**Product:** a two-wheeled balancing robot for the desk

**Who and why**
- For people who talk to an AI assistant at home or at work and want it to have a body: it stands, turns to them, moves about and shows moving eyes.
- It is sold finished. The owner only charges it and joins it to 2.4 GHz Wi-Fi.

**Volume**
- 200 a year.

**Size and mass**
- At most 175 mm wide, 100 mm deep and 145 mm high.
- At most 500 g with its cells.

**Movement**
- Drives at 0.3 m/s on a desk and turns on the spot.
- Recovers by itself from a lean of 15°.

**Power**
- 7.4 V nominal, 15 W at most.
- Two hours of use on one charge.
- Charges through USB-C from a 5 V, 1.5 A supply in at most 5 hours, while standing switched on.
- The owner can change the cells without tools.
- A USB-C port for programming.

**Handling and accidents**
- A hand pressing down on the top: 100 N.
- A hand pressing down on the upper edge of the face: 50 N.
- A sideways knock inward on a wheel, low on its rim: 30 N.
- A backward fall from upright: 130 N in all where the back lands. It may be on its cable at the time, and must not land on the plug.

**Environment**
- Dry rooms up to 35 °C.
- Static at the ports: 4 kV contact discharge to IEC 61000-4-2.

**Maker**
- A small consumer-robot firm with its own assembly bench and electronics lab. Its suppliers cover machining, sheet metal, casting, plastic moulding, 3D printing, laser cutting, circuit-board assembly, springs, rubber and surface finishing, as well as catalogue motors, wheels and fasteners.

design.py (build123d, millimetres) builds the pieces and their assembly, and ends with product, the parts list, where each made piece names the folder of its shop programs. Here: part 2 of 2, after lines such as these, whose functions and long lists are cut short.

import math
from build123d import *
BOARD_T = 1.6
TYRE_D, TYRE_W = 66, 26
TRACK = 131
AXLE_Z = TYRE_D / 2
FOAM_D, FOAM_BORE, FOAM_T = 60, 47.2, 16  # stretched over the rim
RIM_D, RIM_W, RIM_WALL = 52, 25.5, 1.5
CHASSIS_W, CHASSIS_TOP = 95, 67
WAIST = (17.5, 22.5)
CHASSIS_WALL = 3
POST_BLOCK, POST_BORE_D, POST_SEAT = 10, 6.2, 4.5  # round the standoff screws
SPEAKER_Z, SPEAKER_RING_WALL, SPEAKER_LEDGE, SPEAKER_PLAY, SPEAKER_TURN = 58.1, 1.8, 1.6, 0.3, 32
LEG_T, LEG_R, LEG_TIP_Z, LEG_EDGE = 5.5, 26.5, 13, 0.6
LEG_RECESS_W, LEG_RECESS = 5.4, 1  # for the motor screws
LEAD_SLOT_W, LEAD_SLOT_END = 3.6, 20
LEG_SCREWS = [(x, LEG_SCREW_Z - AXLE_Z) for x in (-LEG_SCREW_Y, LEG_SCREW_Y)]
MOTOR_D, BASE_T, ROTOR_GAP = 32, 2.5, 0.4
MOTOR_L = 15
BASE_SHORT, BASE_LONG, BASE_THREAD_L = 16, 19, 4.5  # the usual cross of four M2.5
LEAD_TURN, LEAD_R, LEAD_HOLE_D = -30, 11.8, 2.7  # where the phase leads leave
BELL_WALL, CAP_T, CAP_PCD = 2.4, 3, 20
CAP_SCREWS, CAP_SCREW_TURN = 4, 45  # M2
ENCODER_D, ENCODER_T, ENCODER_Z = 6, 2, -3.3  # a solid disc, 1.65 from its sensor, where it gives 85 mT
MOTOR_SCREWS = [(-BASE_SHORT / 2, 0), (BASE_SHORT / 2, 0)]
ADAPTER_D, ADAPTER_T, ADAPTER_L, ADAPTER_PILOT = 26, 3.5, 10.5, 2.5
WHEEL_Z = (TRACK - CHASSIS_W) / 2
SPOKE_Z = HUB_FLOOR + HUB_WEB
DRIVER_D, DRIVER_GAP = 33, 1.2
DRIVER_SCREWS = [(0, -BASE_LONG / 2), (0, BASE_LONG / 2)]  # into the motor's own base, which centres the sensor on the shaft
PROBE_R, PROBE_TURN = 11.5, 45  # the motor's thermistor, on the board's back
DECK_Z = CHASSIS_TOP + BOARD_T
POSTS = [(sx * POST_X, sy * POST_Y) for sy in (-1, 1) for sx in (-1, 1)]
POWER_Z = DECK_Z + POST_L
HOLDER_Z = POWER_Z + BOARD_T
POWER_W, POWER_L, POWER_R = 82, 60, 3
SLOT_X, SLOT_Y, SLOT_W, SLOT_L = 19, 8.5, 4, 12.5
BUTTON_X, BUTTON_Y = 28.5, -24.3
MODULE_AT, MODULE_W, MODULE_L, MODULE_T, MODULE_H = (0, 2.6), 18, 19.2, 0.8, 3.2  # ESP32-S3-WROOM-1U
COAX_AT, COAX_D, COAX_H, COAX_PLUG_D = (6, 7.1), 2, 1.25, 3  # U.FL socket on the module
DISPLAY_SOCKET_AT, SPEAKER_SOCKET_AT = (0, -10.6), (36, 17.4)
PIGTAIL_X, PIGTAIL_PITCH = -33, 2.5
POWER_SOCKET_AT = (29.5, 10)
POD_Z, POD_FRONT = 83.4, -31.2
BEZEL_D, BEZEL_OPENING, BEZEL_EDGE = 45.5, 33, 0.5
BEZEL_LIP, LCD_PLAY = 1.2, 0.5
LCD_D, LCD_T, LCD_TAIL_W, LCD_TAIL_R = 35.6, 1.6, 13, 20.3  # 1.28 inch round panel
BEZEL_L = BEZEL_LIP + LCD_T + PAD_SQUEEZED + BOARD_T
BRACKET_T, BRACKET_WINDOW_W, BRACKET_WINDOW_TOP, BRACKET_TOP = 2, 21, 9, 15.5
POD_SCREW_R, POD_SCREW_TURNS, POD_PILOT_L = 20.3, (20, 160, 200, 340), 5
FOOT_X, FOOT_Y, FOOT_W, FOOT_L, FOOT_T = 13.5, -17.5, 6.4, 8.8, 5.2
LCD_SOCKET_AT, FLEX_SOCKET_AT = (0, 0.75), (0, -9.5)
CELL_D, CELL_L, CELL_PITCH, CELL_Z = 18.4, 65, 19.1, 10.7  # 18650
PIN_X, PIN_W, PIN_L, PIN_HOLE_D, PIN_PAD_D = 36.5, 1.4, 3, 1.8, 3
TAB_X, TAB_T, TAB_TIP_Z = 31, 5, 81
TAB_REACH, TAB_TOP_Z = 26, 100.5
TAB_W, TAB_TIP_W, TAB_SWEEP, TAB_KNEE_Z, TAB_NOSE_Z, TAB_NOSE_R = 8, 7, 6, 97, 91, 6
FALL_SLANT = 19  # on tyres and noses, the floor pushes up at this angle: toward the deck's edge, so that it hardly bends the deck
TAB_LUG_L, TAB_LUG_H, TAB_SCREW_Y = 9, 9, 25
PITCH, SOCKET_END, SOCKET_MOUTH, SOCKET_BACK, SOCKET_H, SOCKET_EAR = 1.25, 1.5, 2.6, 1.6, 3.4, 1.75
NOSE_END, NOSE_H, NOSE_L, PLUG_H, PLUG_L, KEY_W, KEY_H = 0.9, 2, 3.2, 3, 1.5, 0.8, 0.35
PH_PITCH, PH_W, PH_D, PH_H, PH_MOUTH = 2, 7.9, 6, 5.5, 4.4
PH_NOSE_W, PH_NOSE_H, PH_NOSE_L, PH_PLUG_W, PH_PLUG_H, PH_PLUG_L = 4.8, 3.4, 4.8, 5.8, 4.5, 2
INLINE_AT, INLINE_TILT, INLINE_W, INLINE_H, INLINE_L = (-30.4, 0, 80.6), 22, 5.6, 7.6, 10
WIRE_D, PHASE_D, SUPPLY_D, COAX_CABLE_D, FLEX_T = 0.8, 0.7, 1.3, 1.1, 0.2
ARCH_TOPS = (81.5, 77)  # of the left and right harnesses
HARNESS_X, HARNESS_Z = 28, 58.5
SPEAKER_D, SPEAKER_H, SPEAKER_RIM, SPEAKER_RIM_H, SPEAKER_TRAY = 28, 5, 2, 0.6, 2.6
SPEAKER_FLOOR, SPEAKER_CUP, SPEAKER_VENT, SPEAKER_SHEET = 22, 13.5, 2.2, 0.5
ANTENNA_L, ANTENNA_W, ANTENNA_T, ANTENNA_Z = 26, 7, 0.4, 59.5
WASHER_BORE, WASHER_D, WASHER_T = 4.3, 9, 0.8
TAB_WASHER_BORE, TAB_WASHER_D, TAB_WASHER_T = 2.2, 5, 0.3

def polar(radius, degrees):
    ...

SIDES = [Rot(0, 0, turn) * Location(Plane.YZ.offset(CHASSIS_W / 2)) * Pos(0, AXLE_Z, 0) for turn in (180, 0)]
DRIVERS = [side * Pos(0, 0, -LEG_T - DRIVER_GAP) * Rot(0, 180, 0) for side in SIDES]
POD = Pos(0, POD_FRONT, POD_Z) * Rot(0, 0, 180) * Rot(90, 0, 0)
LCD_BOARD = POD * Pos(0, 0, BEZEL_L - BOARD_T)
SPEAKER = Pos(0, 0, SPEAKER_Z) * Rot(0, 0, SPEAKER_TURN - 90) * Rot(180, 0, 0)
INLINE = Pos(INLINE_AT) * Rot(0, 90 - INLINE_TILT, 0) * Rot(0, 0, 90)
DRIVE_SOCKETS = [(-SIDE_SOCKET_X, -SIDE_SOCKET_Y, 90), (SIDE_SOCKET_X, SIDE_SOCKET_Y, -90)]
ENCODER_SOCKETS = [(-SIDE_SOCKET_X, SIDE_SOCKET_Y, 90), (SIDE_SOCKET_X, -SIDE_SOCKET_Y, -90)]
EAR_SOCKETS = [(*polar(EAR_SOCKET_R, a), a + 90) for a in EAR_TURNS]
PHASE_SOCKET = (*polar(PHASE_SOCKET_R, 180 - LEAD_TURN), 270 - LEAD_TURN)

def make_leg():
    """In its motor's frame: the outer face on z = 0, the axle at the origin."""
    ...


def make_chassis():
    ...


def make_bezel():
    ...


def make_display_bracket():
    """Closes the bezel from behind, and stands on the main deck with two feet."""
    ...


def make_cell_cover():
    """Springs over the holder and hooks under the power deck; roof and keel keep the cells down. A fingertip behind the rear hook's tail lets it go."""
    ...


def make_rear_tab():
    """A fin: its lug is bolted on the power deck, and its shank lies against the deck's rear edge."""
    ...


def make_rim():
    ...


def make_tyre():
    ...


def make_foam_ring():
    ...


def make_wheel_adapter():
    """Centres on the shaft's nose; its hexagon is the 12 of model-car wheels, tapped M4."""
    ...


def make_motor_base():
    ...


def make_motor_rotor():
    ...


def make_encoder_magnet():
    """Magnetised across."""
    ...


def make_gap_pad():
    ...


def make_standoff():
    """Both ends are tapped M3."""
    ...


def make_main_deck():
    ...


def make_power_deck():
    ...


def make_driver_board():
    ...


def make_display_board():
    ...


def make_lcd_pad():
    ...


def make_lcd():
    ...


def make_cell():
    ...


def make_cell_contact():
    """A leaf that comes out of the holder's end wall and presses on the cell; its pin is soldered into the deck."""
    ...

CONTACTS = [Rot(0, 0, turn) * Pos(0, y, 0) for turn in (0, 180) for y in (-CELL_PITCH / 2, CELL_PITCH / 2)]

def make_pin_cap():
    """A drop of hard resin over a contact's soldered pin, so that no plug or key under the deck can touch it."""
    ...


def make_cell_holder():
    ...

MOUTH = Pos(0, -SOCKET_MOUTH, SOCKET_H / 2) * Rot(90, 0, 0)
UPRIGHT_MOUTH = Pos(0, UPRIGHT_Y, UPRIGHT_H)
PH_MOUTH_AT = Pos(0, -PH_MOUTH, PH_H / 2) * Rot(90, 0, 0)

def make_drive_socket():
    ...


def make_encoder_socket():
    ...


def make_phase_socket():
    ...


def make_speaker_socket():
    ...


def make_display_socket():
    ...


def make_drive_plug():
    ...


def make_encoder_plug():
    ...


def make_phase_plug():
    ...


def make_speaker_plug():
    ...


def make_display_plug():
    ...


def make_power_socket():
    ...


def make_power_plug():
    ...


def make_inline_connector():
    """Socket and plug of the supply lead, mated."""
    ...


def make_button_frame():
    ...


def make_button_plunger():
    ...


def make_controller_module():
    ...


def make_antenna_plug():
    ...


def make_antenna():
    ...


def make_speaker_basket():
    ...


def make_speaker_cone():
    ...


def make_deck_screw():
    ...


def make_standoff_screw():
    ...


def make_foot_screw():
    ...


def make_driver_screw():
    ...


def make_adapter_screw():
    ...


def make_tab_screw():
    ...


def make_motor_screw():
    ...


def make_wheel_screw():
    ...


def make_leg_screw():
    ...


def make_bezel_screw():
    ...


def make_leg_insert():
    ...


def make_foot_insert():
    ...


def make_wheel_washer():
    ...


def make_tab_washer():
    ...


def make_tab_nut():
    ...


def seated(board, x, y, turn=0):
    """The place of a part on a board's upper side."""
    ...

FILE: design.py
def at(place, x=0, y=0, z=0):
    return (place * Pos(x, y, z)).position


def wire(d, colour, corners, radius):
    """A wire on the frame, in straight runs and round bends."""
    corners = [Vector(c) for c in corners]
    ways = [(b - a).normalized() for a, b in zip(corners, corners[1:])]
    through = [(corners[0], ways[0])]
    for corner, before, after in zip(corners[1:], ways, ways[1:]):
        half = math.radians(before.get_angle(after)) / 2
        reach, rise = radius * math.tan(half), radius * (1 / math.cos(half) - 1)
        through += [(corner - before * reach, before), (corner + (after - before).normalized() * rise, (before + after).normalized()), (corner + after * reach, after)]
    through.append((corners[-1], ways[-1]))
    return {"d": d, "finish": f"{colour} plastic", "through": [["frame", [round(v, 2) for v in p], [round(v, 3) for v in way]] for p, way in through]}


def poles_of(count, pitch=PITCH):
    return [(k - (count - 1) / 2) * pitch for k in range(count)]


def leg_harness(deck_plug, driver_plug, colours, top):
    """From a side socket in an arch to its slot, and inside the chassis to the driver board: pole 1 to pole 1."""
    wires = []
    for x, colour in zip(poles_of(len(colours)), colours):
        start, turn, last = at(deck_plug, x, 0, PLUG_L), at(deck_plug, x, 0, PLUG_L + 2.5), at(driver_plug, x, 0, PLUG_L + 3)
        slot = math.copysign(SLOT_X, start.X)
        wires.append(wire(WIRE_D, colour, [start, turn, (slot, start.Y, top), (slot, start.Y, HARNESS_Z), (math.copysign(HARNESS_X, start.X), last.Y, HARNESS_Z), last, at(driver_plug, x, 0, PLUG_L)], 3))
    return wires


def phase_leads(side, phase_plug):
    """From the motor through the leg, round the driver board's edge to their plug."""
    lane, apex, back = side * Rot(0, 0, LEAD_TURN), LEAD_SLOT_END - 1.2, 1 - LEG_T
    face = -LEG_T - DRIVER_GAP - BOARD_T - SOCKET_H / 2
    return [wire(PHASE_D, colour, [at(lane, LEAD_R - 0.3, y, BASE_T), at(lane, LEAD_R - 0.3, y, back), at(lane, apex, y, back), at(lane, apex, -x, face), at(phase_plug, x, 0, PLUG_L)], 2.4)
            for x, y, colour in zip(poles_of(3), poles_of(3, -0.8), ("red", "white", "black"))]


if __name__ == "__main__":
    main_deck, power_deck, holder = Pos(0, 0, CHASSIS_TOP), Pos(0, 0, POWER_Z), Pos(0, 0, HOLDER_Z)
    wheels = [side * Pos(0, 0, WHEEL_Z) for side in SIDES]
    drive_sockets = [*(seated(main_deck, *s) for s in DRIVE_SOCKETS), *(seated(b, *EAR_SOCKETS[0]) for b in DRIVERS)]
    encoder_sockets = [*(seated(main_deck, *s) for s in ENCODER_SOCKETS), *(seated(b, *EAR_SOCKETS[1]) for b in DRIVERS)]
    phase_sockets = [seated(b, *PHASE_SOCKET) for b in DRIVERS]
    display_sockets = [seated(main_deck, *DISPLAY_SOCKET_AT), seated(LCD_BOARD, *LCD_SOCKET_AT)]
    speaker_socket = seated(main_deck, *SPEAKER_SOCKET_AT, -90)
    power_socket = power_deck * Pos(POWER_SOCKET_AT) * Rot(0, 180, 0)
    module = seated(main_deck, *MODULE_AT)
    coax = module * Pos(*COAX_AT, MODULE_T) * Rot(0, 0, -90)
    antenna = Pos(0, WAIST[1] - CHASSIS_WALL, ANTENNA_Z) * Rot(90, 0, 0) * Rot(0, 0, 180)
    buttons = [seated(main_deck, x, BUTTON_Y) for x in (-BUTTON_X, BUTTON_X)]
    flipped = Rot(180, 0, 0)

    def copies(make, places):
        piece = make()
        return [place * piece for place in places]

    def on_motors(*places):
        return [side * place for side in SIDES for place in places]

    assembly = Compound(children=[
        make_chassis(),  # Chassis-1
        *copies(make_leg_insert, on_motors(*(Pos(x, y, -LEG_T) for x, y in LEG_SCREWS))),  # Leg insert
        *copies(make_foot_insert, [Pos(x, FOOT_Y, CHASSIS_TOP) for x in (-FOOT_X, FOOT_X)]),  # Foot insert
        *copies(make_leg, SIDES),  # Leg
        *copies(make_leg_screw, on_motors(*(Pos(x, y, 0) for x, y in LEG_SCREWS))),  # Leg screw
        *copies(make_motor_base, SIDES),  # Motor base
        *copies(make_motor_rotor, SIDES),  # Motor rotor
        *copies(make_encoder_magnet, on_motors(Pos(0, 0, ENCODER_Z))),  # Encoder magnet
        *copies(make_motor_screw, on_motors(*(Pos(x, y, LEG_RECESS - LEG_T) * flipped for x, y in MOTOR_SCREWS))),  # Motor screw
        *copies(make_gap_pad, on_motors(Pos(*polar(PROBE_R, 180 - PROBE_TURN), -(LEG_T + DRIVER_GAP) / 2))),  # Gap pad
        *copies(make_wheel_adapter, on_motors(Pos(0, 0, MOTOR_L))),  # Wheel adapter
        *copies(make_adapter_screw, on_motors(*(Pos(0, 0, MOTOR_L + ADAPTER_T) * p for p in PolarLocations(CAP_PCD / 2, CAP_SCREWS, CAP_SCREW_TURN)))),  # Adapter screw
        *copies(make_rim, wheels),  # Rim
        *copies(make_foam_ring, [w * Pos(0, 0, -FOAM_T / 2) for w in wheels]),  # Foam ring
        *copies(make_tyre, [Pos(x, 0, AXLE_Z) * Rot(0, -90, 0) for x in (-TRACK / 2, TRACK / 2)]),  # Tyre
        *copies(make_wheel_washer, [w * Pos(0, 0, SPOKE_Z) for w in wheels]),  # Wheel washer
        *copies(make_wheel_screw, [w * Pos(0, 0, SPOKE_Z + WASHER_T) for w in wheels]),  # Wheel screw
        *copies(make_driver_board, DRIVERS),  # Driver board
        *copies(make_driver_screw, [seated(b, x, y) for b in DRIVERS for x, y in DRIVER_SCREWS]),  # Driver screw
        SPEAKER * make_speaker_basket(),  # Speaker basket-1
        SPEAKER * make_speaker_cone(),  # Speaker cone-1
        antenna * make_antenna(),  # Antenna-1
        main_deck * make_main_deck(),  # Main deck-1
        module * make_controller_module(),  # Controller module-1
        coax * make_antenna_plug(),  # Antenna plug-1
        *copies(make_button_frame, buttons),  # Button frame
        *copies(make_button_plunger, buttons),  # Button plunger
        *copies(make_drive_socket, drive_sockets),  # Drive socket
        *copies(make_drive_plug, [s * MOUTH for s in drive_sockets]),  # Drive plug
        *copies(make_encoder_socket, encoder_sockets),  # Encoder socket
        *copies(make_encoder_plug, [s * MOUTH for s in encoder_sockets]),  # Encoder plug
        *copies(make_phase_socket, phase_sockets),  # Phase socket
        *copies(make_phase_plug, [s * MOUTH for s in phase_sockets]),  # Phase plug
        *copies(make_display_socket, display_sockets),  # Display socket
        *copies(make_display_plug, [s * UPRIGHT_MOUTH for s in display_sockets]),  # Display plug
        speaker_socket * make_speaker_socket(),  # Speaker socket-1
        speaker_socket * MOUTH * make_speaker_plug(),  # Speaker plug-1
        *copies(make_standoff, [Pos(x, y, DECK_Z) for x, y in POSTS]),  # Standoff
        *copies(make_standoff_screw, [Pos(x, y, CHASSIS_TOP - POST_SEAT) * flipped for x, y in POSTS]),  # Standoff screw
        POD * make_bezel(),  # Bezel-1
        POD * Pos(0, 0, BEZEL_LIP) * make_lcd(),  # LCD-1
        POD * Pos(0, 0, BEZEL_LIP + LCD_T) * make_lcd_pad(),  # LCD pad-1
        LCD_BOARD * make_display_board(),  # Display board-1
        POD * Pos(0, 0, BEZEL_L) * make_display_bracket(),  # Display bracket-1
        *copies(make_bezel_screw, [POD * Pos(*polar(POD_SCREW_R, a), BEZEL_L + BRACKET_T) for a in POD_SCREW_TURNS]),  # Bezel screw
        *copies(make_foot_screw, [Pos(x, FOOT_Y, DECK_Z + FOOT_T) for x in (-FOOT_X, FOOT_X)]),  # Foot screw
        power_deck * make_power_deck(),  # Power deck-1
        power_socket * make_power_socket(),  # Power socket-1
        power_socket * PH_MOUTH_AT * make_power_plug(),  # Power plug-1
        INLINE * make_inline_connector(),  # Inline connector-1
        *copies(make_rear_tab, [Pos(x, POWER_L / 2, HOLDER_Z) for x in (-TAB_X, TAB_X)]),  # Rear tab
        *copies(make_tab_screw, [Pos(x, TAB_SCREW_Y, POWER_Z) * flipped for x in (-TAB_X, TAB_X)]),  # Tab screw
        *copies(make_tab_washer, [Pos(x, TAB_SCREW_Y, HOLDER_Z + TAB_LUG_H) for x in (-TAB_X, TAB_X)]),  # Tab washer
        *copies(make_tab_nut, [Pos(x, TAB_SCREW_Y, HOLDER_Z + TAB_LUG_H + TAB_WASHER_T) for x in (-TAB_X, TAB_X)]),  # Tab nut
        *copies(make_deck_screw, [Pos(x, y, HOLDER_Z) for x, y in POSTS]),  # Deck screw
        holder * make_cell_holder(),  # Cell holder-1
        *copies(make_cell_contact, [holder * c for c in CONTACTS]),  # Cell contact
        *copies(make_pin_cap, [power_deck * c * Pos(PIN_X, 0, 0) for c in CONTACTS]),  # Pin cap
        *copies(make_cell, [holder * Rot(0, 0, turn) * Pos(-CELL_L / 2, -CELL_PITCH / 2, CELL_Z) * Rot(0, 90, 0) for turn in (0, 180)]),  # Cell
        holder * make_cell_cover(),  # Cell cover-1
    ])

    # Supply rails, drivers and the cables that reach them
    # - Pack: two 18650 cells in series, 7.4 V (6 to 8.4), 1.6 A at most (0.65 for each motor, 0.3 for the rest). Each cell has a fast 3 A fuse at its minus contact, and a guard
    #   that stays open if it is put in the wrong way round; then come protection, the charger's power path and the power switch, all on the power deck.
    #   That deck's ceramic capacitors have soft terminations, because a hand on the cover bends it.
    #   The pack lights the deck's lamps and reaches the main deck by the red and black pair (24 AWG, 2 A plug) and its in-line connector.
    # - Charging: 5 V, 1.5 A from the power deck's USB-C socket, stepped up to 8.2 V. It feeds the robot first and the cells with up to 0.79 A: 3.3 h, or 4.2 h with the robot on.
    #   A thermistor lies under the cells, a balancer bleeds 0.1 A from the fuller one, and two lamps by the socket show supply, charging, full and fault.
    #   The main deck's USB-C socket carries data only. A TVS array behind each socket takes static off its data lines.
    # - Logic: 3.3 V, 1 A, from the main deck's step-down converter, for controller, inertial sensor, microphone, amplifier and display.
    # - Each motor (9 ohm): three DRV8838 bridges (1.8 A) on its driver board, three phase leads; six wires (28 AWG, 1 A) bring pack, ground, three PWM lines and enable.
    #   A TPS259541 switch ahead of the bridges limits their supply to 0.6 A (0.65 at most), which holds each phase under its plug's 1 A, also at 8.4 V.
    #   A thermistor, coupled to the motor's base by the gap pad, opens that switch at 53 C and closes it again at 49, without the controller.
    # - Each encoder: an MT6701 on the back of the driver board, on that board's own 3.3 V, 20 mA; five wires carry the motor's temperature, ground, clock, data and select.
    # - Display: eight wires to its board, and the panel's flex. Loudspeaker: two wires from the amplifier. Antenna: a coaxial lead from the controller.
    # - No brakes and no stop button: the power switch cuts the drives, and a resistor holds each enable low while the controller resets.
    cables = []
    for k, (side, top) in enumerate(zip(SIDES, ARCH_TOPS)):
        cables += leg_harness(drive_sockets[k] * MOUTH, drive_sockets[k + 2] * MOUTH, ("red", "black", "blue", "green", "white", "yellow"), top)
        cables += leg_harness(encoder_sockets[k] * MOUTH, encoder_sockets[k + 2] * MOUTH, ("red", "black", "yellow", "white", "blue"), top - 2)
        cables += phase_leads(side, phase_sockets[k] * MOUTH)
    for x, colour in zip(poles_of(8), ("red", "black", "yellow", "green", "blue", "white", "orange", "purple")):
        low, high = at(display_sockets[0] * UPRIGHT_MOUTH, x, 0, PLUG_L), at(display_sockets[1] * UPRIGHT_MOUTH, -x, 0, PLUG_L)
        cables.append(wire(WIRE_D, colour, [low, (low.X, low.Y, high.Z), high], 5))
    for way, colour in ((-1, "black"), (1, "red")):
        outlet, lane = power_socket * PH_MOUTH_AT, way * PIGTAIL_PITCH / 2
        start, turn = at(outlet, way * PH_PITCH / 2, 0, PH_PLUG_L), at(outlet, way * PH_PITCH / 2, 0, 14 - way)
        cables.append(wire(SUPPLY_D, colour, [start, turn, (12, turn.Y, turn.Z - 2.5 + 2.5 * way), at(INLINE, lane, 0, 2.6 * INLINE_L), at(INLINE, lane, 0, 1.6 * INLINE_L)], 4.5))
        knee = at(INLINE, lane, 0, (PIGTAIL_X - INLINE_AT[0]) / math.cos(math.radians(INLINE_TILT)))
        cables.append(wire(SUPPLY_D, colour, [at(INLINE, lane), knee, (PIGTAIL_X, lane, DECK_Z)], 4))
        terminal, mouth = SPEAKER * Pos(way * PITCH / 2, 0, -SPEAKER_TRAY - SPEAKER_SHEET - 0.9), speaker_socket * MOUTH * Pos(way * PITCH / 2, 0, 0)
        rise = at(terminal, 0, -SLOT_X / math.cos(math.radians(SPEAKER_TURN)))
        cables.append(wire(PHASE_D, colour, [at(terminal, 0, -(SPEAKER_FLOOR + SPEAKER_CUP) / 4 - 1.5), rise, (rise.X, rise.Y, DECK_Z + 4), at(mouth, z=PLUG_L + 2), at(mouth, z=PLUG_L)], 2.3))
    feed, tip = at(antenna, 0.5 - ANTENNA_L / 2, 0, ANTENNA_T + 0.65), at(coax, 0, COAX_PLUG_D, 1.2 * COAX_H)
    cables.append(wire(COAX_CABLE_D, "black", [feed, (SLOT_X - 3, feed.Y, feed.Z), (SLOT_X, SLOT_Y + 5.5, feed.Z + 3), (SLOT_X, SLOT_Y + 5.5, tip.Z + 4), (tip.X + 3, tip.Y, tip.Z), tip], 3.4))
    fold = -LCD_TAIL_R + 0.8
    cables.append(wire(FLEX_T, "orange", [at(POD, 0, fold, BEZEL_LIP + LCD_T), at(POD, 0, fold, BEZEL_L + 0.9), at(POD, 0, FLEX_SOCKET_AT[1] - 3.8, BEZEL_L + 0.9)], 0.8))

    def names(piece, *numbers):
        return [f"{piece}-{n}" for n in numbers]

    def of_side(k, piece, each=1):
        """The copies of a piece on the left (0) or right (1) side."""
        return names(piece, *range(k * each + 1, (k + 1) * each + 1))

    def put(which, way=None, travel=None):
        return {"put": which, **({"from": [round(v, 4) for v in way], "travel": travel} if way else {})}

    def out_of(place):
        return tuple(at(place, z=1) - at(place))

    def with_sockets(group, board, way, parts, *then):
        return {"group": group, "steps": [put([board]), *(put(part, way, 15) for part in parts), *then]}

    UP, DOWN, BACK = (0, 0, 1), (0, 0, -1), (0, 1, 0)
    bodies, joins, order = {"frame": ["Chassis-1"]}, [], [put(["Chassis-1"]), put(names("Foot insert", 1, 2), UP, 10)]
    for k, name in enumerate(("left", "right")):
        out, inward, n = (2 * k - 1, 0, 0), (1 - 2 * k, 0, 0), k + 1
        sockets = [f"Drive socket-{n + 2}", f"Encoder socket-{n + 2}", f"Phase socket-{n}"]
        bodies[f"{name} wheel"] = [*(f"{piece}-{n}" for piece in ("Rim", "Tyre", "Foam ring", "Wheel adapter", "Wheel washer", "Wheel screw", "Motor rotor", "Encoder magnet")),
                                   *of_side(k, "Adapter screw", CAP_SCREWS)]
        joins += [*([i, "Chassis-1", "press"] for i in of_side(k, "Leg insert", 2)), *([socket, f"Driver board-{n}", "solder"] for socket in sockets)]
        order += [put(of_side(k, "Leg insert", 2), out, 15),
                  with_sockets(f"{name} driver", f"Driver board-{n}", inward, [sockets],
                               put([f"Drive plug-{n + 2}"], out_of(drive_sockets[k + 2] * MOUTH), 10), put([f"Encoder plug-{n + 2}"], out_of(encoder_sockets[k + 2] * MOUTH), 10)),
                  {"group": f"{name} leg", "steps": [put([f"Leg-{n}"]), put([f"Motor base-{n}", f"Motor rotor-{n}", f"Encoder magnet-{n}"], out, 20), put(of_side(k, "Motor screw", 2), inward, 15),
                                                     put([f"Gap pad-{n}"], inward, 15), put([f"@{name} driver"], inward, 15), put(of_side(k, "Driver screw", 2), inward, 20),
                                                     put([f"Phase plug-{n}"], out_of(phase_sockets[k] * MOUTH), 15)]},
                  put([f"@{name} leg"], out, 25), put(of_side(k, "Leg screw", 2), out, 20)]
    on_main_deck = [*names("Drive socket", 1, 2), *names("Encoder socket", 1, 2), "Display socket-1", "Speaker socket-1", "Controller module-1"]
    order += [put(["Speaker basket-1", "Speaker cone-1"], DOWN, 20), put(["Antenna-1"], DOWN, 20),
              with_sockets("main deck", "Main deck-1", UP, [on_main_deck, *([f"Button frame-{n}", f"Button plunger-{n}"] for n in (1, 2))]), put(["@main deck"], UP, 20),
              put(names("Standoff", 1, 2, 3, 4), UP, 10), put(names("Standoff screw", 1, 2, 3, 4), DOWN, 30),
              put(["Drive plug-1", "Encoder plug-1"], (1, 0, 0), 6), put(["Drive plug-2", "Encoder plug-2", "Speaker plug-1"], (-1, 0, 0), 6), put(["Antenna plug-1"], UP, 10),
              with_sockets("display board", "Display board-1", BACK, [["Display socket-2"]]),
              {"group": "display", "steps": [put(["Bezel-1"]), put(["LCD-1"], BACK, 15), put(["LCD pad-1"], BACK, 15), put(["@display board"], BACK, 15), put(["Display bracket-1"], BACK, 15),
                                             put(names("Bezel screw", 1, 2, 3, 4), BACK, 15), put(["Display plug-2"], BACK, 10)]},
              put(["@display"], UP, 40), put(names("Foot screw", 1, 2), UP, 40), put(["Display plug-1"], UP, 6),
              {"group": "power deck", "steps": [put(["Power deck-1"]), put(["Power socket-1"], DOWN, 15), put(["Cell holder-1", *names("Cell contact", 1, 2, 3, 4)], UP, 15),
                                                {**put(names("Pin cap", 1, 2, 3, 4)), "in_place": "poured"}, put(names("Rear tab", 1, 2), BACK, 15),
                                                put(names("Tab screw", 1, 2), DOWN, 20), put(names("Tab washer", 1, 2), UP, 15), put(names("Tab nut", 1, 2), UP, 15), put(["Power plug-1"], (0, -1, 0), 10)]},
              put(["Inline connector-1"], UP, 30), put(["@power deck"], UP, 35), put(names("Deck screw", 1, 2, 3, 4), UP, 20)]
    for k, name in enumerate(("left", "right")):
        out, n = (2 * k - 1, 0, 0), k + 1
        order += [put([f"Wheel adapter-{n}"], out, 15), put(of_side(k, "Adapter screw", CAP_SCREWS), out, 15),
                  put([f"Rim-{n}", f"Tyre-{n}", f"Foam ring-{n}"], out, 35), put([f"Wheel washer-{n}"], out, 15), put([f"Wheel screw-{n}"], out, 20)]
    order += [put(names("Cell", 1, 2), UP, 25), put(["Cell cover-1"], UP, 30)]
    joins += [*([i, "Chassis-1", "press"] for i in names("Foot insert", 1, 2)), ["Speaker basket-1", "Chassis-1", "glue"], ["Antenna-1", "Chassis-1", "glue"],
              *([part, "Main deck-1", "solder"] for part in (*on_main_deck, *names("Button frame", 1, 2))), ["Display socket-2", "Display board-1", "solder"],
              *([part, "Power deck-1", "solder"] for part in ("Power socket-1", *names("Cell contact", 1, 2, 3, 4))),
              *([cap, "Power deck-1", "glue"] for cap in names("Pin cap", 1, 2, 3, 4)),
              *([f"{kind} plug-{n}", f"{kind} socket-{n}", "press"] for kind, count in (("Drive", 4), ("Encoder", 4), ("Phase", 2), ("Display", 2), ("Speaker", 1), ("Power", 1)) for n in range(1, count + 1)),
              ["LCD pad-1", "LCD-1", "glue"], ["Cell holder-1", "Power deck-1", "glue"], ["Antenna plug-1", "Controller module-1", "press"], ["Cell cover-1", "Power deck-1", "snap"]]

    def made(folder, material, finish):
        return {"folder": folder, "material": material, "finish": finish}

    def bought(name, material, finish, grams, **more):
        return {"bought": name, "material": material, "finish": finish, "grams": grams, **more}

    def tapped(d, pitch, places, start, end):
        return [{"male": False, "d": d, "pitch": pitch, "from": [round(x, 3), round(y, 3), start], "to": [round(x, 3), round(y, 3), end]} for x, y in places]

    PURPLE, GREEN, IVORY = "#9349dc plastic", "#3a9c14 plastic", "#e3d5c0 plastic"
    MOTOR = "brushless gimbal motor 32 x 15, 12 slots, 14 poles, 9 ohm, 168 rpm a volt, with a solid N35 encoder magnet 6 x 2"
    WHEEL, HOLDER = "1:10 model-car wheel 66 x 26, 12 hexagon, tyre and foam glued on", "cell holder 2 x 18650 for circuit boards, 77 x 40 x 15"
    BUTTON, LOUDSPEAKER = "tactile switch 7 x 3.5 x 3.5, side-pressed, surface mount", "film-cone speaker, 28 across, 8 ohm, 1 W"
    product = {
        "name": "D-BOT desktop balancing robot",
        "yearly": 200,
        "pieces": {
            "Chassis": made("chassis", "PETG", PURPLE),
            "Leg": made("leg", "PETG", PURPLE),
            "Cell cover": made("cell_cover", "PETG", PURPLE),
            "Bezel": made("bezel", "PETG", GREEN),
            "Display bracket": made("display_bracket", "PETG", GREEN),
            "Rear tab": made("rear_tab", "PETG", GREEN),
            "Standoff": made("standoff", "aluminium 6061-T6", "aluminium"),
            "Wheel adapter": made("wheel_adapter", "aluminium 6061-T6", "aluminium"),
            "LCD pad": made("lcd_pad", "foam", "black foam"),
            "Main deck": made("main_deck", "FR4", "black"),
            "Power deck": made("power_deck", "FR4", "white"),
            "Driver board": made("driver_board", "FR4", "white"),
            "Display board": made("display_board", "FR4", "black"),
            "Motor base": bought(MOTOR, "aluminium, with a wound steel stator", "aluminium", 25, threads=tapped(2.5, 0.45, MOTOR_SCREWS + DRIVER_SCREWS, 0, BASE_THREAD_L)),
            "Motor rotor": bought(MOTOR, "steel and aluminium", "nickel", 23,
                                  threads=tapped(2, 0.4, [polar(CAP_PCD / 2, CAP_SCREW_TURN + 360 * k / CAP_SCREWS) for k in range(CAP_SCREWS)], MOTOR_L, MOTOR_L - CAP_T)),
            "Encoder magnet": bought(MOTOR, "neodymium magnet", "nickel", 0.4),
            "Gap pad": bought("soft thermal gap pad, 6 across, 8 thick, 6 W/m K", "silicone", "grey rubber", 0.6),
            "Rim": bought(WHEEL, "ABS", "#b9c2bd plastic", 9, inside=GREEN),
            "Tyre": bought(WHEEL, "rubber NR", "black rubber", 19),
            "Foam ring": bought(WHEEL, "foam", "grey foam", 2),
            "Cell": bought("lithium-ion cell 18650, flat top, 3.7 V, 2600 mAh", "steel can in a sleeve", "#a9b414 plastic", 46),
            "Cell holder": bought(HOLDER, "nylon", "black plastic", 12),
            "Cell contact": bought(HOLDER, "spring steel, nickel plated", "nickel", 0.35, flexible=True),
            "Pin cap": bought("a drop of UV-curing resin gel for circuit boards, hard, insulating", "acrylic resin", "clear", 0.03),
            "LCD": bought("round LCD panel 1.28 inch, 240 x 240, GC9A01, 3.3 V", "glass", "#060608 plastic", 3.5),
            "Controller module": bought("radio module ESP32-S3-WROOM-1U-N16R2, 3.3 V", "tinned steel on FR4", "tin", 2.5),
            "Antenna": bought("foil antenna 2.4 GHz, 26 x 7, self-adhesive", "polyimide", "black plastic", 0.4),
            "Antenna plug": bought("U.FL coaxial plug", "brass", "gold", 0.1),
            "Speaker basket": bought(LOUDSPEAKER, "zinc steel", "zinc steel", 5.2),
            "Speaker cone": bought(LOUDSPEAKER, "polyester film", "black", 0.24),
            "Button frame": bought(BUTTON, "tinned steel", "nickel", 0.2),
            "Button plunger": bought(BUTTON, "nylon", "black plastic", 0.02),
            **{f"{kind} {end}": bought(f"PicoBlade {end}, {poles} poles, 1.25 pitch, 1 A", "nylon", finish, round(0.04 * poles + 0.05, 2))
               for kind, poles in (("Drive", 6), ("Encoder", 5), ("Phase", 3), ("Speaker", 2), ("Display", 8)) for end, finish in (("socket", IVORY), ("plug", "white plastic"))},
            "Power socket": bought("JST PH socket, 2 poles, side entry, 2 A", "nylon", "white plastic", 0.35),
            "Power plug": bought("JST PH plug, 2 poles, 2 A", "nylon", "white plastic", 0.15),
            "Inline connector": bought("in-line connector, 2 poles, keyed, 3 A", "nylon", "#6a1236 plastic", 0.7),
            "Deck screw": {"bought": "ISO4762 M3x8", "finish": "stainless steel"},
            "Standoff screw": {"bought": "ISO4762 M3x12", "finish": "stainless steel"},
            "Foot screw": {"bought": "ISO4762 M2.5x10", "finish": "stainless steel"},
            "Leg screw": {"bought": "ISO10642 M3x10"},
            "Driver screw": {"bought": "ISO7380 M2.5x12"},
            "Adapter screw": {"bought": "ISO4762 M2x6"},
            "Motor screw": {"bought": "ISO7380 M2.5x8"},
            "Wheel screw": {"bought": "ISO7380 M4x10", "finish": "stainless steel"},
            "Wheel washer": {"bought": "ISO7089 M4"},
            "Bezel screw": {"bought": "TAPPING 2.2x6.5"},
            "Tab screw": {"bought": "ISO4762 M2x14", "finish": "stainless steel"},
            "Tab washer": {"bought": "ISO7089 M2"},
            "Tab nut": {"bought": "ISO10511 M2"},
            "Leg insert": {"bought": "INSERT M3x4"},
            "Foot insert": {"bought": "INSERT M2.5x4"},
        },
        "bodies": bodies,
        "joins": joins,
        "joints": [{"name": f"{name} wheel", "type": "hinge", "on": "frame", "moves": f"{name} wheel", "at": [x, 0, AXLE_Z], "axis": [1, 0, 0]} for name, x in (("left", -TRACK / 2), ("right", TRACK / 2))],
        # Direct drive: 168 rpm a volt is 0.049 N m for each ampere of a phase's crest; 7.4 V at the limit of 0.6 A gives 0.79 A and 0.039 N m at stall, and 1240 rpm unloaded.
        "drives": [{"joint": f"{name} wheel", "by": [f"Motor base-{n}", f"Motor rotor-{n}"], "rated": 0.025, "peak": 0.038, "speed": 7400} for n, name in ((1, "left"), (2, "right"))],
        "rolls": {"along": [0, -1, 0], "wheels": [["left wheel", "Tyre-1"], ["right wheel", "Tyre-2"]]},
        "balances": True,
        "cables": cables,
        "order": order,
        "show": [{"light": True, "seconds": 0.5}, {"move": {"roll": 240}, "seconds": 2}, {"move": {"roll": 215}, "seconds": 0.5}, {"move": {"roll": 230}, "seconds": 0.4},
                 {"move": {"roll": -20}, "seconds": 2.1}, {"move": {"roll": 0}, "seconds": 0.5}],
        # Loads: a hand on the cover and on the bezel, a backward fall on each tab, and a knock on a rim from the side.
        "spec": {"size": [TRACK + TYRE_W, None, 128], "grams": 400, "volts": 7.4, "watts": 15,
                 "loads": [{"on": "Cell cover-1", "newtons": 100, "way": DOWN}, {"on": "Bezel-1", "newtons": 50, "way": DOWN, "at": [0, POD_FRONT + BEZEL_L / 2, POD_Z + BEZEL_D / 2]},
                           {"on": "Rear tab-2", "newtons": 65, "way": [0, *(round(v, 3) for v in polar(1, 180 - FALL_SLANT))], "at": [TAB_X, POWER_L / 2 + TAB_REACH - 0.4, TAB_NOSE_Z + 1]},
                           {"on": "Rim-2", "newtons": 30, "way": [-1, 0, 0], "at": [(TRACK + RIM_W) / 2, 0, AXLE_Z - RIM_D / 2 + 1]}]},
    }
